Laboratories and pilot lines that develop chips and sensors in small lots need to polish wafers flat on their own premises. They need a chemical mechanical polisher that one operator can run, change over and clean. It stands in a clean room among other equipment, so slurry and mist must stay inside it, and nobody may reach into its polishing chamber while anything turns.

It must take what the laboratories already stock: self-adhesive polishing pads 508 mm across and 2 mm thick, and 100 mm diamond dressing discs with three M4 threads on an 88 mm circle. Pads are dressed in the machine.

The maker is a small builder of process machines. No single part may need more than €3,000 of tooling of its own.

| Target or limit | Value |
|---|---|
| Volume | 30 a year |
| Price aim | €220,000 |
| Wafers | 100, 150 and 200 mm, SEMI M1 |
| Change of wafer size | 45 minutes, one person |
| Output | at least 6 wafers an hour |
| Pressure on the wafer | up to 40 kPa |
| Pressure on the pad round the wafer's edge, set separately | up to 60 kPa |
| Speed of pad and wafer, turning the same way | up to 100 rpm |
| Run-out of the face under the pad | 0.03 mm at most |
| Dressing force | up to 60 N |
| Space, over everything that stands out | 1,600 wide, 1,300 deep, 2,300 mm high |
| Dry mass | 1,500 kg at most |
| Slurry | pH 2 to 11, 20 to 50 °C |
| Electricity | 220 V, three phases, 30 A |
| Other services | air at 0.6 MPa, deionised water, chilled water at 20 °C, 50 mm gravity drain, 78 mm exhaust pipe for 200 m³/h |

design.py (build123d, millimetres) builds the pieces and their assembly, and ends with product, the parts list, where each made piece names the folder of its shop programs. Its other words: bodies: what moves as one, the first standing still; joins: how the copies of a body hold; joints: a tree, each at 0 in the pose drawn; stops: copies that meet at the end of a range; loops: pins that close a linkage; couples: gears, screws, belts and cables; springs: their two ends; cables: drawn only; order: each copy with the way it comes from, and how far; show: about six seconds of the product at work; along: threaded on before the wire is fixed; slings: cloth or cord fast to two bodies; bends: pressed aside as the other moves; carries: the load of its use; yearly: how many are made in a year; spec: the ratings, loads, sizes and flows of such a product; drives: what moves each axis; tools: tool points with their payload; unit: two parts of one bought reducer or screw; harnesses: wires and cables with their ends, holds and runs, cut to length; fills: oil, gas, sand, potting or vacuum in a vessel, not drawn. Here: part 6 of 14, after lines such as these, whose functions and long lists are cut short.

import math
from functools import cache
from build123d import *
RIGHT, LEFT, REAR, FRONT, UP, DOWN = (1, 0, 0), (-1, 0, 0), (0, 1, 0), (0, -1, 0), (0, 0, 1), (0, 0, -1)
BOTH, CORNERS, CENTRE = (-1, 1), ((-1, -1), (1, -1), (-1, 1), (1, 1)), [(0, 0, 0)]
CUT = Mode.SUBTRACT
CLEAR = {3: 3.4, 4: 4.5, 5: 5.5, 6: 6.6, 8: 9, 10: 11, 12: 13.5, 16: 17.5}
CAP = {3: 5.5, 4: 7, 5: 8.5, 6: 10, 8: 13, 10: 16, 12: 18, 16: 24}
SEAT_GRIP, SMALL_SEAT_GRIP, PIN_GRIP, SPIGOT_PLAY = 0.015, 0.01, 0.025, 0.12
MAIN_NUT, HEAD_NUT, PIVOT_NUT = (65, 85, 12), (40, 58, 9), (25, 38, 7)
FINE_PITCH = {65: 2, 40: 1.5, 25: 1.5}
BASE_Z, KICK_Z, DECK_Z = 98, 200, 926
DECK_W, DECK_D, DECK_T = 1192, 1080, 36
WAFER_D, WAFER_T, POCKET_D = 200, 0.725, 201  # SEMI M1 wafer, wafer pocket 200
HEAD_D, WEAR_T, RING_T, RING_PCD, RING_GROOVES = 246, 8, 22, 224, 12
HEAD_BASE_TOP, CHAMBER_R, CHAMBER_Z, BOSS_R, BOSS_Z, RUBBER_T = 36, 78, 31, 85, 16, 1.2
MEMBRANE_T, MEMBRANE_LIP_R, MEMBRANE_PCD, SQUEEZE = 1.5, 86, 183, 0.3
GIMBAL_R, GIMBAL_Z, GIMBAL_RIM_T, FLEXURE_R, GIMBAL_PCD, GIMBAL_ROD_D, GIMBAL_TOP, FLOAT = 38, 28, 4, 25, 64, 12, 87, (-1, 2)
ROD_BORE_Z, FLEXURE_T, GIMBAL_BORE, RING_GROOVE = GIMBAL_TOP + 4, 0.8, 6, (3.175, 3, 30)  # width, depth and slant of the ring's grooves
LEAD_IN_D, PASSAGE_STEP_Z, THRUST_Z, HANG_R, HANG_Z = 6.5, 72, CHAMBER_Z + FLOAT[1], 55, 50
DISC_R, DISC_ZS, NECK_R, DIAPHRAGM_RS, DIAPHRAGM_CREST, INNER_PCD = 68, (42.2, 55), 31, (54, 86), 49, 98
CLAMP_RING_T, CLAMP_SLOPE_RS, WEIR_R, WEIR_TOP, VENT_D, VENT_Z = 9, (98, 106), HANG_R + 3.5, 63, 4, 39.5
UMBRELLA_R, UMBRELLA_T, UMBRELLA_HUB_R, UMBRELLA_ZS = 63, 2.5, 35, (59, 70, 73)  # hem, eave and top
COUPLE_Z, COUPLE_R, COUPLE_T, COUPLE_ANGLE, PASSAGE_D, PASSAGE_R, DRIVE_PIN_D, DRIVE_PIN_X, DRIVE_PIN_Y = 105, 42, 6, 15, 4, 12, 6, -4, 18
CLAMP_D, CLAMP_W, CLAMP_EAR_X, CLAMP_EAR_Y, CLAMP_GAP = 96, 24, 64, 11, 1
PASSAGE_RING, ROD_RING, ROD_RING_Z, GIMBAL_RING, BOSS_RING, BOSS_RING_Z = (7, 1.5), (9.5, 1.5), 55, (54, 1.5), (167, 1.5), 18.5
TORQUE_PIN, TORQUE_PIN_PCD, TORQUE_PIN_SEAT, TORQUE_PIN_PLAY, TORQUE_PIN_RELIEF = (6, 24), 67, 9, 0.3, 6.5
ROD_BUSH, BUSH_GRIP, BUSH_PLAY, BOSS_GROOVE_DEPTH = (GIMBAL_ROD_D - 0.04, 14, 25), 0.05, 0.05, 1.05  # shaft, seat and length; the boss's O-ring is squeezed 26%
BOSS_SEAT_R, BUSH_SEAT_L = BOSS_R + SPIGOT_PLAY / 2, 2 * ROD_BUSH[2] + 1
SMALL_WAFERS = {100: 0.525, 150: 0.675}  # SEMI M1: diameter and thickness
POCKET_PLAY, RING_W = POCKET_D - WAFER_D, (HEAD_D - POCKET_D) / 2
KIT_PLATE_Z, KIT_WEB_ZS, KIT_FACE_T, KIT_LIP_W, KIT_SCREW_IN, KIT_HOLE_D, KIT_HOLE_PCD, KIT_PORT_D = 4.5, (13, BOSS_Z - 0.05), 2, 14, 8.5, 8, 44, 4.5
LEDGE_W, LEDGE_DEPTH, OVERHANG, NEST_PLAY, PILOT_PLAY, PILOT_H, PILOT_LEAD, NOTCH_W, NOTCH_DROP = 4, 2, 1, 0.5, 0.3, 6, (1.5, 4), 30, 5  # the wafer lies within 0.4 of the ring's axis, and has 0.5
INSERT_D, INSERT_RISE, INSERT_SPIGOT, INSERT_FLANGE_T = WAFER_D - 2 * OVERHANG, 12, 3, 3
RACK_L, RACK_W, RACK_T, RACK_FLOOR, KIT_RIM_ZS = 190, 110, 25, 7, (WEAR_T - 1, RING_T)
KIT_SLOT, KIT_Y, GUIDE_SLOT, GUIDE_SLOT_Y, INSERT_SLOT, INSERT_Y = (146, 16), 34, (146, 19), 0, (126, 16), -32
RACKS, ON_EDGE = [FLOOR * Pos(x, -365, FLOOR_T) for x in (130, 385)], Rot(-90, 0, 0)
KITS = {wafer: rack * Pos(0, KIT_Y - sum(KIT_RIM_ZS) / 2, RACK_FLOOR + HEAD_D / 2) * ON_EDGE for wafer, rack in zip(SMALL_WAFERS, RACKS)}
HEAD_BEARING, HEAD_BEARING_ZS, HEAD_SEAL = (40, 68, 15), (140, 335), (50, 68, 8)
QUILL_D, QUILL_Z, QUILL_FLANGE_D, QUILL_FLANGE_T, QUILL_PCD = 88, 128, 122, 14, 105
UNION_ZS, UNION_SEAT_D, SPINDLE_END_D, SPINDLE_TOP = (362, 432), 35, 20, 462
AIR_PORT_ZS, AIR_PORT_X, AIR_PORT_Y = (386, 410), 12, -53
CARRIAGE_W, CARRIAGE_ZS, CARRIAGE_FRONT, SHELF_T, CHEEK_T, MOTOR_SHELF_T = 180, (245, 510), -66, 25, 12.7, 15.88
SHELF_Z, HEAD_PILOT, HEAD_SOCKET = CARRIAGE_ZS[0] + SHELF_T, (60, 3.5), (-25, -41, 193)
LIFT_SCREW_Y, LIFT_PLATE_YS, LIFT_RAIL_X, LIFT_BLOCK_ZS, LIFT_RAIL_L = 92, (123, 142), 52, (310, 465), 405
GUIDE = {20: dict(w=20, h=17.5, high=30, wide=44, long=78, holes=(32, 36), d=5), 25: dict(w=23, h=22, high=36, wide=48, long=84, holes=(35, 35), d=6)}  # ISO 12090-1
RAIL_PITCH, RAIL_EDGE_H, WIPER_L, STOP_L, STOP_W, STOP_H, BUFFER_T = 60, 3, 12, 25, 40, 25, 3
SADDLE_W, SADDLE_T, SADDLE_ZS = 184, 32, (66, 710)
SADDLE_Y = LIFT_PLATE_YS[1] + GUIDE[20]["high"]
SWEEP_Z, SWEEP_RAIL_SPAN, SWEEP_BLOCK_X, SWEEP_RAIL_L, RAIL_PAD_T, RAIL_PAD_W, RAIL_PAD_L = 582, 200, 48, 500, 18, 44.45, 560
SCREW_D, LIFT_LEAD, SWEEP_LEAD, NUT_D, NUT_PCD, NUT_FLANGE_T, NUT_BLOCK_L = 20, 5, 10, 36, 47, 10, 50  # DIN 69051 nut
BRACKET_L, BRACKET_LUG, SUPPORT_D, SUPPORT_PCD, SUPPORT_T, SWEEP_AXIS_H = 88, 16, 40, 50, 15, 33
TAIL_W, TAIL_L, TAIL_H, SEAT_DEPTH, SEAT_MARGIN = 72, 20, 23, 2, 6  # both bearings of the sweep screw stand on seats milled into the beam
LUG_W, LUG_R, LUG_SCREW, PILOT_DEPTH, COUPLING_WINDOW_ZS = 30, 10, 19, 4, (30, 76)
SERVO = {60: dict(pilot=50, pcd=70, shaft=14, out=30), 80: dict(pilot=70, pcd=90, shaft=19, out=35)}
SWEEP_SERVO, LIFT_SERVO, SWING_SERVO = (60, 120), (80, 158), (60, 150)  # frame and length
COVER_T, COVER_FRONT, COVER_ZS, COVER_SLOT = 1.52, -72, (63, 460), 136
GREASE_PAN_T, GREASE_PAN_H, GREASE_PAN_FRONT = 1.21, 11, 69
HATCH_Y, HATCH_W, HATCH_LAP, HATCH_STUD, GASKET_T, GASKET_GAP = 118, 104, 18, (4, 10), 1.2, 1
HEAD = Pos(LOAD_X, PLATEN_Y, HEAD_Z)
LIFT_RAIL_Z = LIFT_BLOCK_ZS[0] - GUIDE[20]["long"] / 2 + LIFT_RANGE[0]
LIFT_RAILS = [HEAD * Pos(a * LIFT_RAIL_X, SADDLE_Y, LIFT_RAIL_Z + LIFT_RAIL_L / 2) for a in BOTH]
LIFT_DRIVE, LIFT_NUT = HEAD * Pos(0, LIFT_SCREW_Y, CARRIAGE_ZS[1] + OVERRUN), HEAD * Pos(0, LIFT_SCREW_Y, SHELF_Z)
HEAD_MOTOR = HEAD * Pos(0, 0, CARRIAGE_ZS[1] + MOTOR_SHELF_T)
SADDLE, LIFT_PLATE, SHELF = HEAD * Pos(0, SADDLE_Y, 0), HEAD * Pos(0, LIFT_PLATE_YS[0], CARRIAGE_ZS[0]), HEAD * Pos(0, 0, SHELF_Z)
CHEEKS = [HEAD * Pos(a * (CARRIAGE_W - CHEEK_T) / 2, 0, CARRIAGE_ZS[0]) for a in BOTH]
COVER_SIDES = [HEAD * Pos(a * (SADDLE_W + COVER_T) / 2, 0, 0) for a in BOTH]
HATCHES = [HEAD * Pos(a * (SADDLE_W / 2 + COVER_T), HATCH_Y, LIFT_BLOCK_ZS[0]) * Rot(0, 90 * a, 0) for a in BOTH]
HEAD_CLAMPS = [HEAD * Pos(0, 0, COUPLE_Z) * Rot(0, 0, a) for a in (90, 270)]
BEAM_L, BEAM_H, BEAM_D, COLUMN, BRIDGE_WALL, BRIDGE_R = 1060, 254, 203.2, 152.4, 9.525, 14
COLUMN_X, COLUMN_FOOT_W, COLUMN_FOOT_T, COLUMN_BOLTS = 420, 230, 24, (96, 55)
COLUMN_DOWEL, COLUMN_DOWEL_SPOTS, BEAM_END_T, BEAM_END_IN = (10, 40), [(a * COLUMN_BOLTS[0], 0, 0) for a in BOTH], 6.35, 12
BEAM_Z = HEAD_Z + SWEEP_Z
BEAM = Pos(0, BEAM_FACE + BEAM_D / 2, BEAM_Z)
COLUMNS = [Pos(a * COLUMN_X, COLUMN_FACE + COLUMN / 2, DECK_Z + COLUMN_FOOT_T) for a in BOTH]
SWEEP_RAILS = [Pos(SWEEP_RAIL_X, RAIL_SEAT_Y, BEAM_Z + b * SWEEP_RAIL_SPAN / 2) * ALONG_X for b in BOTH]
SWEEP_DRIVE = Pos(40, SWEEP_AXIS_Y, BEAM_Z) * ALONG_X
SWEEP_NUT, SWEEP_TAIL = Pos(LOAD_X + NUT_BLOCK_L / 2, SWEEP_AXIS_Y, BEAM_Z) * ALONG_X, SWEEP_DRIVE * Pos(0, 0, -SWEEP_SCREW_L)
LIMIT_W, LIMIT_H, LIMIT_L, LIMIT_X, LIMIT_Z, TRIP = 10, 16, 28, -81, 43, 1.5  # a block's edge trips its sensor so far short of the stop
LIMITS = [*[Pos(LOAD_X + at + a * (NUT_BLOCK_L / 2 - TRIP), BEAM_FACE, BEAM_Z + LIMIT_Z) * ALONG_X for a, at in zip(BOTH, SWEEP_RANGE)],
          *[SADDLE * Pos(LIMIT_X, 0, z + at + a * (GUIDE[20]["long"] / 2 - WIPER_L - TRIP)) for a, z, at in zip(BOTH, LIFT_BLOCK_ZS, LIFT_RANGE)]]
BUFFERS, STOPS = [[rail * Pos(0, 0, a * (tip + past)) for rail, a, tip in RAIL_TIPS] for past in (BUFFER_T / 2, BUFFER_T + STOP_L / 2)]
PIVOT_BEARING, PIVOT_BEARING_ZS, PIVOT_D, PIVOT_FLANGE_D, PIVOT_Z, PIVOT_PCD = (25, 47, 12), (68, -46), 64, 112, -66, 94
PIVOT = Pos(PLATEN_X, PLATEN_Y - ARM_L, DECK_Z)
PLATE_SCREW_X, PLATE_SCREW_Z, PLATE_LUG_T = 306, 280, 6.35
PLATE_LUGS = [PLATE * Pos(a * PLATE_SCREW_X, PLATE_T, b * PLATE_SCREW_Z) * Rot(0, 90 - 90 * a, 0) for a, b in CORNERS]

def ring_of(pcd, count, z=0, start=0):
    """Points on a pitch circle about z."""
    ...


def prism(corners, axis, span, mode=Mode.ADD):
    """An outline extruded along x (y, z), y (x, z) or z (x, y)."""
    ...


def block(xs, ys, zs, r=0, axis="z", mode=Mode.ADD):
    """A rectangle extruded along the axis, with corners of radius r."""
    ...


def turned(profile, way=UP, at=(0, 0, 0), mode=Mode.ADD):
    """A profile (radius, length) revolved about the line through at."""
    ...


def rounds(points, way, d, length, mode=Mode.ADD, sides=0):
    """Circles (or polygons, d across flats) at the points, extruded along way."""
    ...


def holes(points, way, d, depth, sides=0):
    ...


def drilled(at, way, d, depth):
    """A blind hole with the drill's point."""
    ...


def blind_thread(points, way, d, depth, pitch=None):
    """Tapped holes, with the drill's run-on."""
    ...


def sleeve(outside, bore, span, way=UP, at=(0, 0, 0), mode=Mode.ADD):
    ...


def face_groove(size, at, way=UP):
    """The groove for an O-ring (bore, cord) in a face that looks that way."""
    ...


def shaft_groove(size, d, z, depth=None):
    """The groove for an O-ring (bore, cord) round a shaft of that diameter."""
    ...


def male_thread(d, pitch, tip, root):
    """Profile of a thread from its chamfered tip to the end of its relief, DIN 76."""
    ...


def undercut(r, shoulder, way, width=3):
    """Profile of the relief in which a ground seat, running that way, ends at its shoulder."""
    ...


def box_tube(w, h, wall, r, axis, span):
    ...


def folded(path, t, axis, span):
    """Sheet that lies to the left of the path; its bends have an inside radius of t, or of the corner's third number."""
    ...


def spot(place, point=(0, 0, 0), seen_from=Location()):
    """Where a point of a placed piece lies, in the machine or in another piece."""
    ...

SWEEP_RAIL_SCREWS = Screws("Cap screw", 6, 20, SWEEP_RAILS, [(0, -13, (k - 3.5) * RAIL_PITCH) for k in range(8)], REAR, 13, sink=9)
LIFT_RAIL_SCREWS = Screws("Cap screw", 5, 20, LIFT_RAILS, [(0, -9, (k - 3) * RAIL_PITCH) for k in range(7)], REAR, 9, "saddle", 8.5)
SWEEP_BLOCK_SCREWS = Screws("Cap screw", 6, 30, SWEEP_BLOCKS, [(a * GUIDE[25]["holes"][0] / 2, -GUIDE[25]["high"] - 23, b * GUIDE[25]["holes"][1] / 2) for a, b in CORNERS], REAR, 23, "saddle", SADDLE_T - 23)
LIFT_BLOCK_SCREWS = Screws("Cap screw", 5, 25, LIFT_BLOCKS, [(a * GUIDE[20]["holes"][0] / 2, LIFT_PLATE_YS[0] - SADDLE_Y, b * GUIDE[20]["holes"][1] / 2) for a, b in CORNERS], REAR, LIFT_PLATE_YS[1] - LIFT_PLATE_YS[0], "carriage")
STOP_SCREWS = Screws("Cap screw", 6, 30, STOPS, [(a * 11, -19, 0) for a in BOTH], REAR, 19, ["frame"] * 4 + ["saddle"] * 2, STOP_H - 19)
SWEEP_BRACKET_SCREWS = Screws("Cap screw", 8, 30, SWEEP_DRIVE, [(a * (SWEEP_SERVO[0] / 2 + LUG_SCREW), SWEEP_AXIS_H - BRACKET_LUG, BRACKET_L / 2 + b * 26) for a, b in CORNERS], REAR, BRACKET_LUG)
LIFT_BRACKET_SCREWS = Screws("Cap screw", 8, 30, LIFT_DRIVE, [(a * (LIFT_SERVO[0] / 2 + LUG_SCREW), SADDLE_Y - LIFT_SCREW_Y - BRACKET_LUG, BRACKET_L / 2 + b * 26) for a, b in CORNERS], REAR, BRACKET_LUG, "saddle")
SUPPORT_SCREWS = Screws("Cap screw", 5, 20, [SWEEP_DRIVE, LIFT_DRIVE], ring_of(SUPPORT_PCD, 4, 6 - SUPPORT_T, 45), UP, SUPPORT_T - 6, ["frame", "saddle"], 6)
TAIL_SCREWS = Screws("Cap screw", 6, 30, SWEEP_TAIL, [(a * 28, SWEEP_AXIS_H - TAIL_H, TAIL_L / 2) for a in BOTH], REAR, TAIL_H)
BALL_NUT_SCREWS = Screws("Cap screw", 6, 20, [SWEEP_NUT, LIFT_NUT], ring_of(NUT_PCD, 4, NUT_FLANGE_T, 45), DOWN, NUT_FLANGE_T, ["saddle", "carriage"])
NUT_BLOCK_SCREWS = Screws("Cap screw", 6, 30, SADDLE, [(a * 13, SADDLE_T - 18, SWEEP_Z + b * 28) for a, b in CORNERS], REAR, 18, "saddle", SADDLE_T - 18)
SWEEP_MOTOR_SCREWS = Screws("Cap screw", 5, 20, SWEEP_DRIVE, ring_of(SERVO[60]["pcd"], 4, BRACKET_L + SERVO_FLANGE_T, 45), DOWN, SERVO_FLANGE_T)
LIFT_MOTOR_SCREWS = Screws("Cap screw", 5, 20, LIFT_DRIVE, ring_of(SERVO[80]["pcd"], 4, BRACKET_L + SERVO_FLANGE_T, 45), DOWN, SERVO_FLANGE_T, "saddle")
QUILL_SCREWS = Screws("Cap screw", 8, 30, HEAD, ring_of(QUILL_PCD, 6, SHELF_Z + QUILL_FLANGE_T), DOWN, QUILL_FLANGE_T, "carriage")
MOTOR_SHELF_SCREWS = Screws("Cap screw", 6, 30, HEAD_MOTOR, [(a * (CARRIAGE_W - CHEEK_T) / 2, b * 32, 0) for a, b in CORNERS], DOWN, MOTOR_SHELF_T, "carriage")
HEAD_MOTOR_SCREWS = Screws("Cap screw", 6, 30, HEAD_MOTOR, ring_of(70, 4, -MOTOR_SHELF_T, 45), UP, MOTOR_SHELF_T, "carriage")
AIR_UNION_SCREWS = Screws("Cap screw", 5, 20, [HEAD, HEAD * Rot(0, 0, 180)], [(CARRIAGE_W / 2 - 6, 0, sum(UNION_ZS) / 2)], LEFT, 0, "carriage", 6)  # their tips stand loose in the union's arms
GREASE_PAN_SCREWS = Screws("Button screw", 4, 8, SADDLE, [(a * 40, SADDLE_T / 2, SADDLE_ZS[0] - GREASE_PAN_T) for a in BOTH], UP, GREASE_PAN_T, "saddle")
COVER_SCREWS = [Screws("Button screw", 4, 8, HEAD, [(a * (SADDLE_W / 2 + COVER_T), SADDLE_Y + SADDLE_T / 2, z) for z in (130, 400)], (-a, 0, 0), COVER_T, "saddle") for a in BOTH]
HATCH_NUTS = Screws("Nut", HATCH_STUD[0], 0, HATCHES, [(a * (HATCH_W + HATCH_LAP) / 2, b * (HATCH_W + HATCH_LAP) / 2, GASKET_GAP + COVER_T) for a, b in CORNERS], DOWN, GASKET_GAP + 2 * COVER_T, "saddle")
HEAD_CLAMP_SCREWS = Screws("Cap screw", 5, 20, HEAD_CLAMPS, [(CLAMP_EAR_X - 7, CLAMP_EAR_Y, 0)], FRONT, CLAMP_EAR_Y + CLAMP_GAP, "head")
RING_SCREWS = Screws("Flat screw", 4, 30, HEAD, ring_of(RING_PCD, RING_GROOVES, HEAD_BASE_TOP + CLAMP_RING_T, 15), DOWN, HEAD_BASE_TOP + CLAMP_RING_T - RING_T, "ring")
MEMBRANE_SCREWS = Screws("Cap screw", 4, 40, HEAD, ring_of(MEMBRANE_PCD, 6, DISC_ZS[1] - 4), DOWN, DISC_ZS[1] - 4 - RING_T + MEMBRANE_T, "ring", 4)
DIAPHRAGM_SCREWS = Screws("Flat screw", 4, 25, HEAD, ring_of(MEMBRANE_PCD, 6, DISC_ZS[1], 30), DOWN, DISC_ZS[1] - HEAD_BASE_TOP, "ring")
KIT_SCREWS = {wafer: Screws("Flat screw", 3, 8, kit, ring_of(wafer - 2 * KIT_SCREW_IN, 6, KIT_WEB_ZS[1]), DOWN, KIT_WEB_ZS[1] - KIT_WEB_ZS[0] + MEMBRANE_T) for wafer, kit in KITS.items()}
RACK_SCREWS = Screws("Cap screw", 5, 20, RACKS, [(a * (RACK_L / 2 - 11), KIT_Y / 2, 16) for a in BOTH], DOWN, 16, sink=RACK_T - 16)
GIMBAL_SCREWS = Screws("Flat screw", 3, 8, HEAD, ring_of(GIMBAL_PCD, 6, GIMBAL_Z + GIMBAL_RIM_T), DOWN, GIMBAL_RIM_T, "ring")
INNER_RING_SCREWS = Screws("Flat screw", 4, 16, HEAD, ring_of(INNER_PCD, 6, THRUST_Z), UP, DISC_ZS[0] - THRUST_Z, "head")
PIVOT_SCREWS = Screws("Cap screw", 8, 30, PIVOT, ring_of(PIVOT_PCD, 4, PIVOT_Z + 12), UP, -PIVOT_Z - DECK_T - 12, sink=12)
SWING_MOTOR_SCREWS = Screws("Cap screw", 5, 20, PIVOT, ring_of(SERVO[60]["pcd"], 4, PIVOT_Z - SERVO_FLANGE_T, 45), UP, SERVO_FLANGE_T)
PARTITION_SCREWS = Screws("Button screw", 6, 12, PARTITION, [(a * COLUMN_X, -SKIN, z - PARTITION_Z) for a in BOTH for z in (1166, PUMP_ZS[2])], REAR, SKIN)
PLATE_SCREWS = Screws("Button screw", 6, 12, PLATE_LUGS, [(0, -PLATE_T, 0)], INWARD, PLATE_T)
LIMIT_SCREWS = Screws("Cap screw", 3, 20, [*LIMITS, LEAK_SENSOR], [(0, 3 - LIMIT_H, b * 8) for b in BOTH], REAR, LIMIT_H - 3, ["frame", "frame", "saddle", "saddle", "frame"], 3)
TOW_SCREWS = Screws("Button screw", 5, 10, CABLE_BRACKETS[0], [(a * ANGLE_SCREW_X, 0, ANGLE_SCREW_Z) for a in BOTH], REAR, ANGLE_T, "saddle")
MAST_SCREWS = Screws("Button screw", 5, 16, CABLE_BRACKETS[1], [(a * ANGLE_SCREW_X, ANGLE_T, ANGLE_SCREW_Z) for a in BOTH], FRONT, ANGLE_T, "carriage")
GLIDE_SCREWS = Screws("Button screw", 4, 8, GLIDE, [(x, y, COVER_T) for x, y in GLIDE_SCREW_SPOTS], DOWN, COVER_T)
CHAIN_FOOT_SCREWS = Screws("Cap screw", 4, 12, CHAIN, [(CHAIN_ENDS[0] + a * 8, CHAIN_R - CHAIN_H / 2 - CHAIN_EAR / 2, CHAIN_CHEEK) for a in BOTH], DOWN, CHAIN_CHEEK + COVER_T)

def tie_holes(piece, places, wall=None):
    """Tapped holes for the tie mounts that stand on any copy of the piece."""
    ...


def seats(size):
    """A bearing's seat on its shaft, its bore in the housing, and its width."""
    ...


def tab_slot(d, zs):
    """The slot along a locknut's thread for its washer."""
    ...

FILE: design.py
def make_column():
    with BuildPart() as part:
        box_tube(COLUMN, COLUMN, BRIDGE_WALL, BRIDGE_R, "z", (0, BEAM_Z - BEAM_H / 2 - DECK_Z - COLUMN_FOOT_T))
        PARTITION_SCREWS.tap(COLUMNS[0], wall=BRIDGE_WALL)
        tie_holes("Column", COLUMNS, BRIDGE_WALL)
    return part.part


def make_plate_lug():
    """It carries the electrical plate, and is tapped after it is welded to its column."""
    root = COLUMN_X - COLUMN / 2 - PLATE_SCREW_X
    with BuildPart() as part:
        prism([(-14, -20, 6), (root, -20), (root, 20), (-14, 20, 6)], "y", (0, PLATE_LUG_T))
        PLATE_SCREWS.tap(PLATE_LUGS[1], [1], PLATE_LUG_T)
    return part.part


SCREW_SEATS = [((spot(place)[0] - SEAT_MARGIN, spot(place)[0] + length + SEAT_MARGIN), width + 2 * SEAT_MARGIN)  # cut in one set-up with the rail pads
               for place, length, width in ((SWEEP_DRIVE, BRACKET_L, SWEEP_SERVO[0] + 2 * LUG_W), (SWEEP_TAIL, TAIL_L, TAIL_W))]


def make_beam():
    with BuildPart() as part:
        box_tube(BEAM_D, BEAM_H, BRIDGE_WALL, BRIDGE_R, "x", BEAM_L)
        holes([(a * COLUMN_X, 0, 0) for a in BOTH], UP, 12, BEAM_H)  # M12 for eye bolts
        for xs, width in SCREW_SEATS:
            block(xs, (-BEAM_D / 2, SEAT_DEPTH - BEAM_D / 2), width, SEAT_MARGIN, "y", CUT)
        for screws in (SWEEP_BRACKET_SCREWS, TAIL_SCREWS):
            screws.tap(BEAM, wall=BRIDGE_WALL)
        LIMIT_SCREWS.tap(BEAM, [0, 1], BRIDGE_WALL)
        for screws in (GLIDE_SCREWS, CHAIN_FOOT_SCREWS):
            screws.tap(BEAM, wall=BRIDGE_WALL)
        tie_holes("Beam", [BEAM], BRIDGE_WALL)
    return part.part


def make_beam_end_plate():
    with BuildPart() as part:
        block(BEAM_END_T, BEAM_D - 2 * BRIDGE_WALL - 0.2, BEAM_H - 2 * BRIDGE_WALL - 0.2, BRIDGE_R - BRIDGE_WALL, "x")
        sleeve(20, 0, BEAM_END_T, RIGHT, mode=CUT)  # weld vent
    return part.part


def make_rail_pad():
    with BuildPart() as part:
        block(RAIL_PAD_W, (0, RAIL_PAD_T), RAIL_PAD_L)
        block((GUIDE[25]["w"] / 2, RAIL_PAD_W / 2), (-RAIL_EDGE_H, 0), SWEEP_RAIL_L - 4)  # the rail's reference edge
        SWEEP_RAIL_SCREWS.tap(SWEEP_RAILS[0], [0])
        STOP_SCREWS.tap(SWEEP_RAILS[0], [0, 1])
    return part.part


def rail_section(size, play=0):
    w, h = GUIDE[size]["w"] / 2 + play, GUIDE[size]["h"]
    side = [(w, 0), (w, -0.3 * h), (w - 3, -0.45 * h), (w - 3, -0.6 * h), (w, -0.75 * h), (w, -h - play)]
    return side + [(-x, y) for x, y in side[::-1]]


def grease_nipple(at, way):
    turned([(0, 0), (3.5, 0), (3.5, 2.5), (2, 2.5), (2, 4), (3, 5), (1.5, 7), (0, 7)], way, at)


def make_sweep_rail():
    with BuildPart() as part:
        prism(rail_section(25), "z", SWEEP_RAIL_L)
        SWEEP_RAIL_SCREWS.clear(SWEEP_RAILS[0], [0])
    return part.part


def make_lift_rail():
    with BuildPart() as part:
        prism(rail_section(20), "z", LIFT_RAIL_L)
        LIFT_RAIL_SCREWS.clear(LIFT_RAILS[0], [0])
    return part.part


def make_guide_block(size, nipple_on_end=False):
    g = GUIDE[size]
    with BuildPart() as part:
        block(g["wide"], (-g["high"], -5), g["long"] - 2 * WIPER_L)
        block(g["wide"] - 2, (1 - g["high"], -5), g["long"])  # end caps with wipers
        if nipple_on_end:
            grease_nipple((0, 5 - g["high"], g["long"] / 2), UP)
        else:
            grease_nipple((g["wide"] / 2 - 1, 9 - g["high"], g["long"] / 2 - 6), RIGHT)
        prism(rail_section(size, 0.04), "z", g["long"], CUT)
        holes([(a * g["holes"][0] / 2, -g["high"], b * g["holes"][1] / 2) for a, b in CORNERS], REAR, g["d"], 9)
    return part.part


def make_end_stop():
    with BuildPart() as part:
        block(STOP_W, (-STOP_H, 0), STOP_L)
        STOP_SCREWS.clear(STOPS[0], [0])
    return part.part


def make_buffer():
    with BuildPart() as part:
        block(STOP_W, (-STOP_H, -RAIL_EDGE_H), BUFFER_T, 2)
    return part.part


@cache
def make_block_sensor():
    with BuildPart() as part:
        block(LIMIT_W, (-LIMIT_H, 0), LIMIT_L, 1.5, "y")
        LIMIT_SCREWS.clear(LIMITS[2], [2])
    return part.part


def drive_bracket(frame, height):
    """It carries a screw's fixed bearing and its motor, height off the face that it is bolted to."""
    w, lug = frame / 2, height - BRACKET_LUG
    side = [(w, -w, 3), (w, lug, LUG_R), (w + LUG_W, lug, 3), (w + LUG_W, height)]
    prism(side + [(-x, y, *r) for x, y, *r in side[::-1]], "z", (0, BRACKET_L))
    holes(CENTRE, UP, SUPPORT_D, BRACKET_L)
    holes([(0, 0, BRACKET_L)], DOWN, SERVO[frame]["pilot"], PILOT_DEPTH)
    block(26, (-w, 0), COUPLING_WINDOW_ZS, 7, "y", CUT)  # reaches the coupling's screws


def make_sweep_bracket():
    with BuildPart() as part:
        drive_bracket(60, SWEEP_AXIS_H)
        SWEEP_BRACKET_SCREWS.clear(SWEEP_DRIVE)
        SUPPORT_SCREWS.tap(SWEEP_DRIVE, [0])
        SWEEP_MOTOR_SCREWS.tap(SWEEP_DRIVE)
    return part.part


def make_lift_bracket():
    with BuildPart() as part:
        drive_bracket(80, SADDLE_Y - LIFT_SCREW_Y)
        LIFT_BRACKET_SCREWS.clear(LIFT_DRIVE)
        SUPPORT_SCREWS.tap(LIFT_DRIVE, [1])
        LIFT_MOTOR_SCREWS.tap(LIFT_DRIVE)
    return part.part


def make_screw_support():
    with BuildPart() as part:
        block(52, 52, (-SUPPORT_T, 0), 5)
        sleeve(SUPPORT_D - 0.02, 0, (0, 17))
        sleeve(22.1, 0, (-SUPPORT_T, 17), mode=CUT)
        SUPPORT_SCREWS.clear(SWEEP_DRIVE, [0])
    return part.part


def make_support_sleeve():
    """The inner rings, collars and locknut of the fixed support."""
    with BuildPart() as part:
        sleeve(22, 15, (-SUPPORT_T, 17.1))
        sleeve(26, 15, (17.1, 27))
    return part.part


def make_tail_support():
    with BuildPart() as part:
        block(TAIL_W, (SWEEP_AXIS_H - TAIL_H, SWEEP_AXIS_H), (0, TAIL_L))
        block(42, (-21, SWEEP_AXIS_H), (0, TAIL_L))
        holes(CENTRE, UP, 15.05, TAIL_L)
        TAIL_SCREWS.clear(SWEEP_TAIL)
    return part.part


def make_ball_screw(length, tail=0):
    with BuildPart() as part:
        turned([(0, tail - length), (SCREW_D / 2, tail - length), (SCREW_D / 2, -SUPPORT_T), (7.5, -SUPPORT_T), (7.5, 29), (6, 29), (6, 50), (0, 50)])
        if tail:
            sleeve(15, 0, (-length, tail - length))
    return part.part


def make_ball_nut(slanted):
    """Its grease nipple, DIN 71412, looks along the screw, or 45 degrees away from it."""
    with BuildPart() as part:
        sleeve(58, SCREW_D + 0.1, (0, NUT_FLANGE_T))
        block(58, 44, (0, NUT_FLANGE_T), mode=Mode.INTERSECT)
        sleeve(NUT_D - 0.04, SCREW_D + 0.1, (-32, 0))
        block((28, 37), 8, (1, 9))
        if slanted:
            prism([(33, 1), (37, 1), (41, 5), (35, 11), (33, 9)], "y", 8)
            grease_nipple((38, 0, 8), (1, 0, 1))
        else:
            grease_nipple((33, 0, 9), UP)
        BALL_NUT_SCREWS.clear(LIFT_NUT, [1])
    return part.part


def make_nut_block():
    with BuildPart() as part:
        block(72, (SWEEP_AXIS_H - SEAT_DEPTH - RAIL_PAD_T - GUIDE[25]["high"], 25), (-NUT_BLOCK_L, 0))
        holes(CENTRE, DOWN, NUT_D, NUT_BLOCK_L)
        BALL_NUT_SCREWS.tap(SWEEP_NUT, [0])
        NUT_BLOCK_SCREWS.tap(SWEEP_NUT)
    return part.part


def make_saddle():
    with BuildPart() as part:
        block(SADDLE_W, (0, SADDLE_T), SADDLE_ZS)
        block(2 * LIFT_RAIL_X - GUIDE[20]["w"], (-RAIL_EDGE_H, 0), (LIFT_RAIL_Z + 4, LIFT_RAIL_Z + LIFT_RAIL_L - 56), 5, "y")  # the rails' reference edges
        for screws in (SWEEP_BLOCK_SCREWS, NUT_BLOCK_SCREWS):
            screws.clear(SADDLE)
        for screws in (LIFT_RAIL_SCREWS, LIFT_BRACKET_SCREWS, GREASE_PAN_SCREWS, *COVER_SCREWS):
            screws.tap(SADDLE)
        STOP_SCREWS.tap(SADDLE, [4, 5])
        LIMIT_SCREWS.tap(SADDLE, [2, 3])
        TOW_SCREWS.tap(SADDLE)
        tie_holes("Saddle", [SADDLE])
        blind_thread([(0, SADDLE_T / 2, SADDLE_ZS[1])], DOWN, 8, 16)  # M8 for an eye bolt
    return part.part


CARRIAGE_H = CARRIAGE_ZS[1] - CARRIAGE_ZS[0]


def make_lift_plate():
    with BuildPart() as part:
        block(CARRIAGE_W, (0, LIFT_PLATE_YS[1] - LIFT_PLATE_YS[0]), (0, CARRIAGE_H))
        LIFT_BLOCK_SCREWS.clear(LIFT_PLATE)
    return part.part


def make_spindle_shelf():
    with BuildPart() as part:
        block(CARRIAGE_W - 2 * CHEEK_T, (CARRIAGE_FRONT, LIFT_PLATE_YS[0]), (-SHELF_T, 0))
        holes(CENTRE, DOWN, QUILL_D, SHELF_T)
        holes([(0, LIFT_SCREW_Y, 0)], DOWN, NUT_D, SHELF_T)
        QUILL_SCREWS.tap(SHELF, wall=SHELF_T)
        BALL_NUT_SCREWS.tap(SHELF, [1])
    return part.part


@cache
def make_right_cheek():
    with BuildPart() as part:
        prism([(CARRIAGE_FRONT, 0), (LIFT_PLATE_YS[0], 0), (LIFT_PLATE_YS[0], CARRIAGE_H), (-45, CARRIAGE_H), (CARRIAGE_FRONT, SHELF_T + 15)], "x", CHEEK_T)
        block(CHEEK_T, (30, LIFT_SCREW_Y + 15), (58, CARRIAGE_H - 45), 15, "x", CUT)  # the grease gun reaches the lift nut through it
        MOTOR_SHELF_SCREWS.tap(CHEEKS[1])
        holes([spot(HEAD, AIR_UNION_SCREWS.points[0], CHEEKS[1])], RIGHT, CAP[AIR_UNION_SCREWS.d] + 1, AIR_UNION_SCREWS.sink)
        AIR_UNION_SCREWS.tap(CHEEKS[1], [0], CHEEK_T - AIR_UNION_SCREWS.sink)
    return part.part


def make_left_cheek():
    return mirror(make_right_cheek(), Plane.YZ)

def make_motor_shelf():
    with BuildPart() as part:
        block(CARRIAGE_W, 90, (-MOTOR_SHELF_T, 0), 4)
        holes(CENTRE, DOWN, *HEAD_PILOT)
        holes(CENTRE, DOWN, 32, MOTOR_SHELF_T)
        for screws in (MOTOR_SHELF_SCREWS, HEAD_MOTOR_SCREWS):
            screws.clear(HEAD_MOTOR)
        MAST_SCREWS.tap(HEAD_MOTOR, wall=MOTOR_SHELF_T)
    return part.part


def make_head_motor_case():
    with BuildPart() as part:
        turned([(0, -3), (29.98, -3), (29.98, 0), (40, 0), (40, 88), (0, 88)])
        block(80, 80, (88, 228), 10)
        x, y, z = HEAD_SOCKET
        block((x - 12, x + 12), (y, -40), (z - 25, z + 25), 3, "y")  # M17 socket
        holes([(0, 0, -3)], UP, SPINDLE_END_D + 0.1, 53)
        HEAD_MOTOR_SCREWS.tap(HEAD_MOTOR)
    return part.part


def make_head_motor_shaft():
    with BuildPart() as part:
        sleeve(SPINDLE_END_D, 0, (-45, 49.9))
    return part.part


def make_quill():
    (_, seat, width), (lower, upper), r, rim, top = seats(HEAD_BEARING), HEAD_BEARING_ZS, QUILL_D / 2 - 0.02, QUILL_FLANGE_D / 2, SHELF_Z + QUILL_FLANGE_T
    with BuildPart() as part:
        turned([(seat / 2, QUILL_Z, -1), (r - 0.5, QUILL_Z, -1.5), (r - 0.5, CARRIAGE_ZS[0] - 2), (r, CARRIAGE_ZS[0]), *undercut(r, SHELF_Z, 1), (rim, SHELF_Z, -1), (rim, top, -1),
                (r - 1, top, 1), (r - 1, upper + width, -1), (seat / 2, upper + width, -1), (seat / 2, upper), (seat / 2 - 4, upper), (seat / 2 - 4, lower + width), (seat / 2, lower + width)])
        QUILL_SCREWS.clear(HEAD)
    return part.part


def flange_back(r):
    """The thickness of a head flange at that radius."""
    return COUPLE_T + (COUPLE_R - r) * math.tan(math.radians(COUPLE_ANGLE))


DRIVE_PIN_SPOTS = [(DRIVE_PIN_X, b * DRIVE_PIN_Y, COUPLE_Z) for b in BOTH]  # off the middle, so that the head goes on only with its passages in line
TORQUE_PIN_SPOTS = ring_of(TORQUE_PIN_PCD, 3, DISC_ZS[0], 30)  # they turn the floating base by the gimbal's rim, and spare its flexure
HEAD_SLOT_ZS, PASSAGE_XS = (HEAD_BEARING_ZS[1] + HEAD_BEARING[2] - 4, UNION_ZS[0] + 4), (PASSAGE_R, 0)


def make_head_spindle():
    (seat, _, width), (lower, upper), neck, nut = seats(HEAD_BEARING), HEAD_BEARING_ZS, HEAD_SEAL[0] / 2, HEAD_NUT[0]
    r, union, end, root = seat / 2, UNION_SEAT_D / 2, SPINDLE_END_D / 2, upper + width - 1.5
    with BuildPart() as part:
        turned([(0, COUPLE_Z), (COUPLE_R, COUPLE_Z, -0.5), (COUPLE_R, COUPLE_Z + COUPLE_T), (neck, COUPLE_Z + flange_back(neck), 3), (neck, lower, -1.5), *undercut(r, lower, -1)[::-1], (r, lower + width + 3),
                (r - 0.5, lower + width + 5), (r - 0.5, upper - 5), (r, upper - 3), (r, root), *male_thread(nut, FINE_PITCH[nut], UNION_ZS[0], root)[::-1],
                (union, UNION_ZS[0]), (union, UNION_ZS[1], -1.5), (end, UNION_ZS[1], 1), (end, SPINDLE_TOP, -1), (0, SPINDLE_TOP)])
        for x, z, way in zip(PASSAGE_XS, AIR_PORT_ZS, (RIGHT, LEFT)):  # ring and wafer pressure
            holes([(x, 0, COUPLE_Z)], UP, PASSAGE_D, z + 3 - COUPLE_Z)
            holes([(x, 0, z)], way, PASSAGE_D - 1, UNION_SEAT_D)
        holes(DRIVE_PIN_SPOTS, UP, DRIVE_PIN_D - PIN_GRIP, 12)
        tab_slot(nut, HEAD_SLOT_ZS)
    return part.part


def make_air_union_rotor():
    with BuildPart() as part:
        sleeve(50, UNION_SEAT_D, UNION_ZS)
        sleeve(58, UNION_SEAT_D, (UNION_ZS[0], UNION_ZS[0] + 7.9))
        for z, way in zip(AIR_PORT_ZS, (RIGHT, LEFT)):
            sleeve(52, 44, (z - 3, z + 3), mode=CUT)
            holes([(0, 0, z)], way, PASSAGE_D, 25)
    return part.part


def make_air_union_case():
    """It rides on its rotor, and is only kept from turning, by a pin at each side in a hole with 0.5 of play."""
    middle = sum(UNION_ZS) / 2
    with BuildPart() as part:
        block(CARRIAGE_W - 2 * CHEEK_T - 6, 16, (middle - 8, middle + 8))
        sleeve(80, 0, (UNION_ZS[0] + 8, UNION_ZS[1] - 4))
        for a, z in zip(BOTH, AIR_PORT_ZS):  # elbows
            x = a * AIR_PORT_X
            rounds([(x, -30, z)], FRONT, 14, 31)
            rounds([(x, AIR_PORT_Y, z)], UP, 12, UNION_ZS[1] - z)
            holes([(x, 0, z)], FRONT, PASSAGE_D + 1, 3 - AIR_PORT_Y)
            holes([(x, AIR_PORT_Y, z)], UP, PASSAGE_D, UNION_ZS[1] - z)
        sleeve(50.1, 0, UNION_ZS, mode=CUT)
        for a in BOTH:
            holes([(a * 61, 0, middle)], (a, 0, 0), AIR_UNION_SCREWS.d + 1, CARRIAGE_W)
    return part.part


def make_head_cover():
    with BuildPart() as part:
        folded([(COVER_FRONT, COVER_ZS[1]), (COVER_FRONT, COVER_ZS[0]), (SADDLE_Y, COVER_ZS[0])], COVER_T, "x", SADDLE_W)
        prism([(-COVER_SLOT / 2, SADDLE_Y), (-COVER_SLOT / 2, -COVER_SLOT / 2, COVER_SLOT / 2), (COVER_SLOT / 2, -COVER_SLOT / 2, COVER_SLOT / 2), (COVER_SLOT / 2, SADDLE_Y)], "z", (COVER_ZS[0], COVER_ZS[0] + COVER_T), CUT)
    return part.part


def make_head_cover_side():
    _, y, z = spot(HATCHES[0], seen_from=COVER_SIDES[0])
    with BuildPart() as part:
        block(COVER_T, (COVER_FRONT, SADDLE_Y + SADDLE_T), COVER_ZS, 2 * COVER_T, "x")
        block(COVER_T, (y - HATCH_W / 2, y + HATCH_W / 2), (z - HATCH_W / 2, z + HATCH_W / 2), 8, "x", CUT)
        COVER_SCREWS[0].clear(COVER_SIDES[0])
        HATCH_NUTS.clear(COVER_SIDES[0], [0], HATCH_STUD[0])
    return part.part


def make_grease_hatch():
    """Behind it lie the nipples of the lift nut and the lower blocks when the head is up, and those of the upper blocks when it is down."""
    with BuildPart() as part:
        block(HATCH_W + 2 * HATCH_LAP, HATCH_W + 2 * HATCH_LAP, (GASKET_GAP, GASKET_GAP + COVER_T), 8)
        HATCH_NUTS.clear(HATCHES[0], [0])
    return part.part


def make_hatch_gasket():
    with BuildPart() as part:
        block(HATCH_W + 2 * HATCH_LAP, HATCH_W + 2 * HATCH_LAP, (0, GASKET_T), 8)
        block(HATCH_W, HATCH_W, (0, GASKET_T), 8, mode=CUT)
        HATCH_NUTS.clear(HATCHES[0], [0])
    return part.part


def make_hatch_stud():
    with BuildPart() as part:
        rounds(CENTRE, UP, *HATCH_STUD)  # its head is pressed flush into the sheet
    return part.part


def make_grease_pan():
    """It lies under the lift screw and both rails, and is sealed to the foot of the saddle; its two corners are welded shut."""
    t, w, front = GREASE_PAN_T, CARRIAGE_W / 2, GREASE_PAN_FRONT
    z, gap = SADDLE_ZS[0] - t, 2 * t + 0.5
    with BuildPart() as part:
        folded([(-w, z + GREASE_PAN_H), (-w, z), (w, z), (w, z + GREASE_PAN_H)], t, "y", (front + gap, SADDLE_Y - 0.5))
        folded([(front, z + GREASE_PAN_H), (front, z), (SADDLE_Y + SADDLE_T - 4, z)], t, "x", 2 * (w - gap))
        GREASE_PAN_SCREWS.clear(HEAD)
    return part.part


# ---------------------------------------------------------------- carrier head

def clamp_vee():
    """The bore and the groove that draw the two flanges together."""
    inner, root, w = NECK_R + 3, COUPLE_R + 2, CLAMP_W / 2
    turned([(0, -w), (inner, -w), (inner, -flange_back(inner)), (root, -flange_back(root)), (root, flange_back(root)), (inner, flange_back(inner)), (inner, w), (0, w)], mode=CUT)


def make_head_clamp():
    with BuildPart() as part:
        sleeve(CLAMP_D, 0, CLAMP_W)
        block(2 * CLAMP_EAR_X, 2 * CLAMP_EAR_Y, CLAMP_W)
        block(2 * CLAMP_D, (CLAMP_GAP, CLAMP_D), CLAMP_W, mode=Mode.INTERSECT)
        fillet(part.edges().filter_by(Axis.Z).filter_by_position(Axis.X, -CLAMP_D / 2, CLAMP_D / 2).filter_by_position(Axis.Y, CLAMP_GAP + 1, CLAMP_EAR_Y + 1), 7)
        clamp_vee()
        HEAD_CLAMP_SCREWS.clear(HEAD_CLAMPS[0], [0])
        HEAD_CLAMP_SCREWS.tap(HEAD_CLAMPS[0], [1], CLAMP_EAR_Y - CLAMP_GAP)
    return part.part


def make_head_housing():
    (under, top), seat, shoulder, bore = DISC_ZS, ROD_BUSH[1] / 2, HEAD_BASE_TOP + BUSH_SEAT_L, GIMBAL_ROD_D / 2 + 0.25
    with BuildPart() as part:
        turned([(seat, HEAD_BASE_TOP, -0.5), (18, HEAD_BASE_TOP), (24, under), (DISC_R, under, -0.5), (DISC_R, HANG_Z, -0.5), (HANG_R, HANG_Z), (HANG_R, top, -1), (NECK_R, top, 6), (NECK_R, COUPLE_Z - flange_back(NECK_R)),
                (COUPLE_R, COUPLE_Z - COUPLE_T), (COUPLE_R, COUPLE_Z, -0.5), (0, COUPLE_Z), (0, ROD_BORE_Z), (bore, ROD_BORE_Z), (bore, shoulder), (seat, shoulder)])
        for x in (0, PASSAGE_R):
            holes([(x, 0, 0)], UP, PASSAGE_D, COUPLE_Z)
            face_groove(PASSAGE_RING, (x, 0, COUPLE_Z))
        drilled((PASSAGE_R, 0, HEAD_BASE_TOP), UP, LEAD_IN_D, PASSAGE_STEP_Z - HEAD_BASE_TOP)
        holes(DRIVE_PIN_SPOTS, DOWN, DRIVE_PIN_D + 0.1, 8)
        holes(TORQUE_PIN_SPOTS, UP, TORQUE_PIN[0] - PIN_GRIP, TORQUE_PIN_SEAT + 1)
        INNER_RING_SCREWS.tap(HEAD)
    return part.part


def make_inner_clamp_ring():
    """When the base rises it meets this ring's underside, so that the lift's thrust never passes through the flexure."""
    seat = DISC_ZS[0] - RUBBER_T + SQUEEZE
    with BuildPart() as part:
        turned([(42, THRUST_Z), (DISC_R, THRUST_Z, -0.5), (DISC_R, seat, -0.5), (DIAPHRAGM_RS[0] - 0.5, seat), (DIAPHRAGM_RS[0] - 0.5, DISC_ZS[0]), (42, DISC_ZS[0])])
        INNER_RING_SCREWS.clear(HEAD)
    return part.part


def make_rolling_diaphragm():
    (inner, outer), t, high, low, a, b, crest = DIAPHRAGM_RS, RUBBER_T, DISC_ZS[0], HEAD_BASE_TOP, DISC_R + 1.5, CHAMBER_R, DIAPHRAGM_CREST
    with BuildPart() as part:
        turned([(inner, high - t), (a + t, high - t, 1.7), (a + t, crest - t, 2.8), (b - t, crest - t, 2.8), (b - t, low, 1.7), (outer, low), (outer, low + t), (b, low + t, 0.5), (b, crest, 4), (a, crest, 4), (a, high, 0.5), (inner, high)])
    return part.part


def make_outer_clamp_ring():
    """Off the pad the base hangs by this ring's lip on the housing, which bears the chamber's full pressure. A weir round its bore rises under the umbrella."""
    z, step, seat, lip, top = HEAD_BASE_TOP, DIAPHRAGM_RS[1] + 0.5, HEAD_BASE_TOP + RUBBER_T - SQUEEZE, HANG_Z - FLOAT[0], DISC_ZS[1]
    rim, (brow, foot) = z + CLAMP_RING_T, CLAMP_SLOPE_RS
    with BuildPart() as part:
        turned([(CHAMBER_R + 1, seat, -0.5), (step, seat), (step, z), (HEAD_D / 2, z, -0.5), (HEAD_D / 2, rim, -1), (foot, rim), (brow, top),
                (WEIR_R, top, 1), (WEIR_R, WEIR_TOP, -0.5), (HANG_R + 1, WEIR_TOP, -0.5), (HANG_R + 1, lip, -0.5), (CHAMBER_R + 1, lip, 1)])
        for x, y, _ in ring_of(2 * CHAMBER_R, 3, start=7.5):
            holes([(x, y, VENT_Z)], (x, y, 0), VENT_D, HEAD_D / 2)  # they vent the room over the diaphragm, and spin it dry
        for screws in (RING_SCREWS, MEMBRANE_SCREWS, DIAPHRAGM_SCREWS):
            screws.clear(HEAD)
    return part.part


def make_head_umbrella():
    """Stretched over the flange, it grips the housing's neck, and sheds what falls on the head outside the weir. It touches nothing that floats."""
    r, t, hub, (hem, eave, top), bore, foot = UMBRELLA_R, UMBRELLA_T, UMBRELLA_HUB_R, UMBRELLA_ZS, NECK_R - 2 * SQUEEZE, DISC_ZS[1] + 6
    with BuildPart() as part:
        turned([(bore, foot), (hub - 0.5, foot), (hub, top - t, 1), (r - t - 0.3, eave - t, 1), (r - t, hem), (r, hem), (r - 0.3, eave, 2), (hub, top), (bore, top)])
    return part.part


def make_head_base():
    with BuildPart() as part:
        turned([(0, BOSS_Z), (BOSS_R, BOSS_Z, -0.5), (BOSS_R, RING_T), (HEAD_D / 2, RING_T, -0.5), (HEAD_D / 2, HEAD_BASE_TOP, -0.5), (CHAMBER_R, HEAD_BASE_TOP, -0.5), (CHAMBER_R, CHAMBER_Z), (GIMBAL_R, CHAMBER_Z, -0.5),
                (GIMBAL_R, GIMBAL_Z), (0, GIMBAL_Z)])
        face_groove(GIMBAL_RING, (0, 0, GIMBAL_Z))
        shaft_groove(BOSS_RING, 2 * BOSS_R, BOSS_RING_Z, BOSS_GROOVE_DEPTH)
        holes(CENTRE, UP, PASSAGE_D, GIMBAL_Z)
        holes([(x, y, GIMBAL_Z) for x, y, _ in TORQUE_PIN_SPOTS], DOWN, TORQUE_PIN_RELIEF, FLOAT[1] + 1.5)
        for screws in (RING_SCREWS, MEMBRANE_SCREWS):
            screws.clear(HEAD)
        for screws in (GIMBAL_SCREWS, DIAPHRAGM_SCREWS):
            screws.tap(HEAD)
    return part.part


def make_gimbal():
    z, top, r, rod = GIMBAL_Z, GIMBAL_Z + GIMBAL_RIM_T, GIMBAL_R - SPIGOT_PLAY / 2, ROD_BUSH[0] / 2
    with BuildPart() as part:
        turned([(0, top - FLEXURE_T), (FLEXURE_R - 3, top - FLEXURE_T), (FLEXURE_R, z), (r, z, -0.5), (r, top), (rod, top, 2), (rod, GIMBAL_TOP - 2), (rod - 1, GIMBAL_TOP), (0, GIMBAL_TOP)])
        holes(CENTRE, UP, GIMBAL_BORE, COUPLE_Z)
        shaft_groove(ROD_RING, GIMBAL_ROD_D, ROD_RING_Z)
        holes(TORQUE_PIN_SPOTS, DOWN, TORQUE_PIN[0] + TORQUE_PIN_PLAY, TORQUE_PIN[1])
        GIMBAL_SCREWS.clear(HEAD)
    return part.part


def make_membrane_plate():
    r, top = WAFER_D / 2 - 3, RING_T - MEMBRANE_T
    with BuildPart() as part:
        turned([(0, 6), (r, 6, 2), (r, top, 1), (BOSS_SEAT_R, top, -0.5), (BOSS_SEAT_R, BOSS_Z), (BOSS_R - 8, BOSS_Z), (BOSS_R - 8, BOSS_Z - 2), (0, BOSS_Z - 2)])
        holes(CENTRE + ring_of(64, 6) + ring_of(128, 12), UP, 10, BOSS_Z)  # vacuum draws the membrane into these, to grip the wafer
        MEMBRANE_SCREWS.tap(HEAD)
    return part.part


def make_membrane():
    r, t = WAFER_D / 2, MEMBRANE_T
    with BuildPart() as part:
        turned([(0, WAFER_T), (r, WAFER_T, 1), (r, RING_T, 1.5), (MEMBRANE_LIP_R, RING_T), (MEMBRANE_LIP_R, RING_T - t - SQUEEZE), (r - 1, RING_T - t - SQUEEZE, 0.5), (r - 1, WAFER_T + 2 * t, 0.5), (0, WAFER_T + 2 * t)])
        holes(ring_of(MEMBRANE_PCD, 6, RING_T), DOWN, CLEAR[4], t + SQUEEZE)
    return part.part


def make_ring_backbone():
    with BuildPart() as part:
        turned([(POCKET_D / 2, WEAR_T), (HEAD_D / 2, WEAR_T), (HEAD_D / 2, RING_T, -0.5), (POCKET_D / 2, RING_T, -0.5)])
        RING_SCREWS.tap(HEAD)
    return part.part


def groove_circle(wafer):
    return RING_PCD - WAFER_D + wafer


def make_retaining_ring(wafer=WAFER_D):
    with BuildPart() as part:
        sleeve(wafer + POCKET_PLAY + 2 * RING_W, wafer + POCKET_PLAY, (0, WEAR_T))  # wafer pocket 100, 150 or 200
        with PolarLocations(groove_circle(wafer) / 2, RING_GROOVES):
            Box(50, RING_GROOVE[0], 2 * RING_GROOVE[1], rotation=(0, 0, RING_GROOVE[2]), mode=CUT)
    return part.part


def make_wafer():
    with BuildPart() as part:
        rounds(CENTRE, UP, WAFER_D, WAFER_T)
        prism([(0, 1 - WAFER_D / 2), (-2, -1 - WAFER_D / 2), (2, -1 - WAFER_D / 2)], "z", (0, WAFER_T), CUT)
    return part.part


def make_dowel(d, length):
    with BuildPart() as part:
        turned([(0, 0), (0.4 * d, 0), (d / 2, 0.1 * d), (d / 2, length - 0.1 * d), (0.4 * d, length), (0, length)])
    return part.part


# ---------------------------------------------------------------- change parts for 100 and 150 mm wafers

def make_small_backbone(wafer):
    """It centres and seals on the head base's boss; the wafer's air passes through its web."""
    r, rim, seat, (under, over), foot = (wafer + POCKET_PLAY) / 2, HEAD_D / 2, BOSS_SEAT_R, KIT_WEB_ZS, KIT_RIM_ZS[0]
    with BuildPart() as part:
        turned([(0, under), (r, under), (r, WEAR_T), (r + RING_W + 0.1, WEAR_T), (r + RING_W + 0.1, foot), (rim, foot, -0.5), (rim, RING_T, -0.5), (seat + 0.6, RING_T), (seat, RING_T - 1.5), (seat, over), (0, over)])
        holes(CENTRE, UP, KIT_PORT_D, over)
        holes(MEMBRANE_SCREWS.points, DOWN, MEMBRANE_SCREWS.d, DISC_ZS[1])
        KIT_SCREWS[wafer].clear(KITS[wafer])
        RING_SCREWS.tap(HEAD)
    return part.part


def make_small_membrane_plate(wafer):
    r, stop, top = wafer / 2 - 3, wafer / 2 - KIT_LIP_W - 1, KIT_WEB_ZS[0]
    land = top - MEMBRANE_T
    with BuildPart() as part:
        turned([(0, KIT_PLATE_Z), (r, KIT_PLATE_Z, 1.5), (r, land, 1), (stop, land), (stop, top), (stop - 5, top), (stop - 5, land), (0, land)])
        holes(CENTRE + [p for k in range(1, wafer // 50) for p in ring_of(k * KIT_HOLE_PCD, 6 * k)], UP, KIT_HOLE_D, top)
        KIT_SCREWS[wafer].tap(KITS[wafer])
    return part.part


def make_small_membrane(wafer):
    r, face, top = wafer / 2, SMALL_WAFERS[wafer], KIT_WEB_ZS[0]
    lip = top - MEMBRANE_T - SQUEEZE
    with BuildPart() as part:
        turned([(0, face), (r, face, 1), (r, top, 1.5), (r - KIT_LIP_W, top), (r - KIT_LIP_W, lip), (r - 1, lip, 0.5), (r - 1, face + KIT_FACE_T, 0.5), (0, face + KIT_FACE_T)])
        holes([(x, y, top) for x, y, _ in KIT_SCREWS[wafer].points], DOWN, CLEAR[3], top - lip)
    return part.part


def make_tray_insert(wafer):
    """It lies on the tray's ledge, and raises a ledge for the smaller wafer."""
    r, spigot, over, top = wafer / 2 - OVERHANG, INSERT_D / 2 - LEDGE_W - 0.2, INSERT_SPIGOT + INSERT_FLANGE_T, INSERT_SPIGOT + INSERT_RISE
    with BuildPart() as part:
        turned([(r - LEDGE_W, 0), (spigot, 0, -0.5), (spigot, INSERT_SPIGOT), (INSERT_D / 2, INSERT_SPIGOT), (INSERT_D / 2, over), (r, over), (r, top), (r - LEDGE_W, top)])
    return part.part


def guide_profile(wafer, land):
    """From the rim inward: the lead-in and pilot for the retaining ring, the land on which it presses, and the wafer's pocket."""
    pilot, (flare, lead) = (wafer + POCKET_PLAY + PILOT_PLAY) / 2 + RING_W, PILOT_LEAD
    return [(pilot + flare, land + PILOT_H), (pilot, land + PILOT_H - lead), (pilot, land), ((wafer + NEST_PLAY) / 2, land, -0.8)]  # wafer pocket 100, 150 or 200


def make_guide_insert(wafer):
    """It lies in the guide ring's pilot, over the tray insert, and goes down with that ring."""
    r, rim, foot, under = (wafer + NEST_PLAY) / 2, HEAD_D / 2, INSERT_D / 2 + 2, INSERT_FLANGE_T + 1
    with BuildPart() as part:
        turned([(r, under), (foot, under), (foot, 0), (rim, 0, -0.5), (rim, INSERT_RISE + PILOT_H, -0.5), *guide_profile(wafer, INSERT_RISE)])
        block(2 * HEAD_D, NOTCH_W, (INSERT_RISE - NOTCH_DROP, INSERT_RISE + PILOT_H), mode=CUT)  # for the fingers, at the wafer's edge
    return part.part


def make_change_rack():
    with BuildPart() as part:
        block(RACK_L, RACK_W, (0, RACK_T), 6)
        with BuildSketch(Plane.XY.offset(RACK_FLOOR)) as slots:
            for size, y in ((KIT_SLOT, KIT_Y), (GUIDE_SLOT, GUIDE_SLOT_Y), (INSERT_SLOT, INSERT_Y)):
                with Locations((0, y)):
                    SlotOverall(*size)
        extrude(slots.sketch, amount=RACK_T, mode=CUT)
        RACK_SCREWS.clear(RACKS[0], [0])
    return part.part


# ---------------------------------------------------------------- conditioner

def make_pivot_housing():
    (_, seat, width), (upper, lower), r, pilot = seats(PIVOT_BEARING), PIVOT_BEARING_ZS, PIVOT_D / 2 - 0.02, SERVO[60]["pilot"] / 2
    with BuildPart() as part:
        turned([(pilot, PIVOT_Z, -0.5), (PIVOT_FLANGE_D / 2, PIVOT_Z, -1), (PIVOT_FLANGE_D / 2, -DECK_T, -1), *undercut(r, -DECK_T, -1)[::-1], (r, upper + width, -1), (seat / 2, upper + width, -1), (seat / 2, upper),
                (seat / 2 - 3, upper), (seat / 2 - 3, lower + width), (seat / 2, lower + width), (seat / 2, lower), (pilot, lower - 2)])
        PIVOT_SCREWS.clear(PIVOT)
        SWING_MOTOR_SCREWS.tap(PIVOT)
    return part.part


POST_END_Z, POST_SOCKET_Z, POST_KEYWAY = PIVOT_BEARING_ZS[1] - 10, PIVOT_Z + SERVO[60]["out"] + 2, (5, 9.2)
PIVOT_SLOT_ZS = POST_END_Z - 4, PIVOT_BEARING_ZS[1] + 4
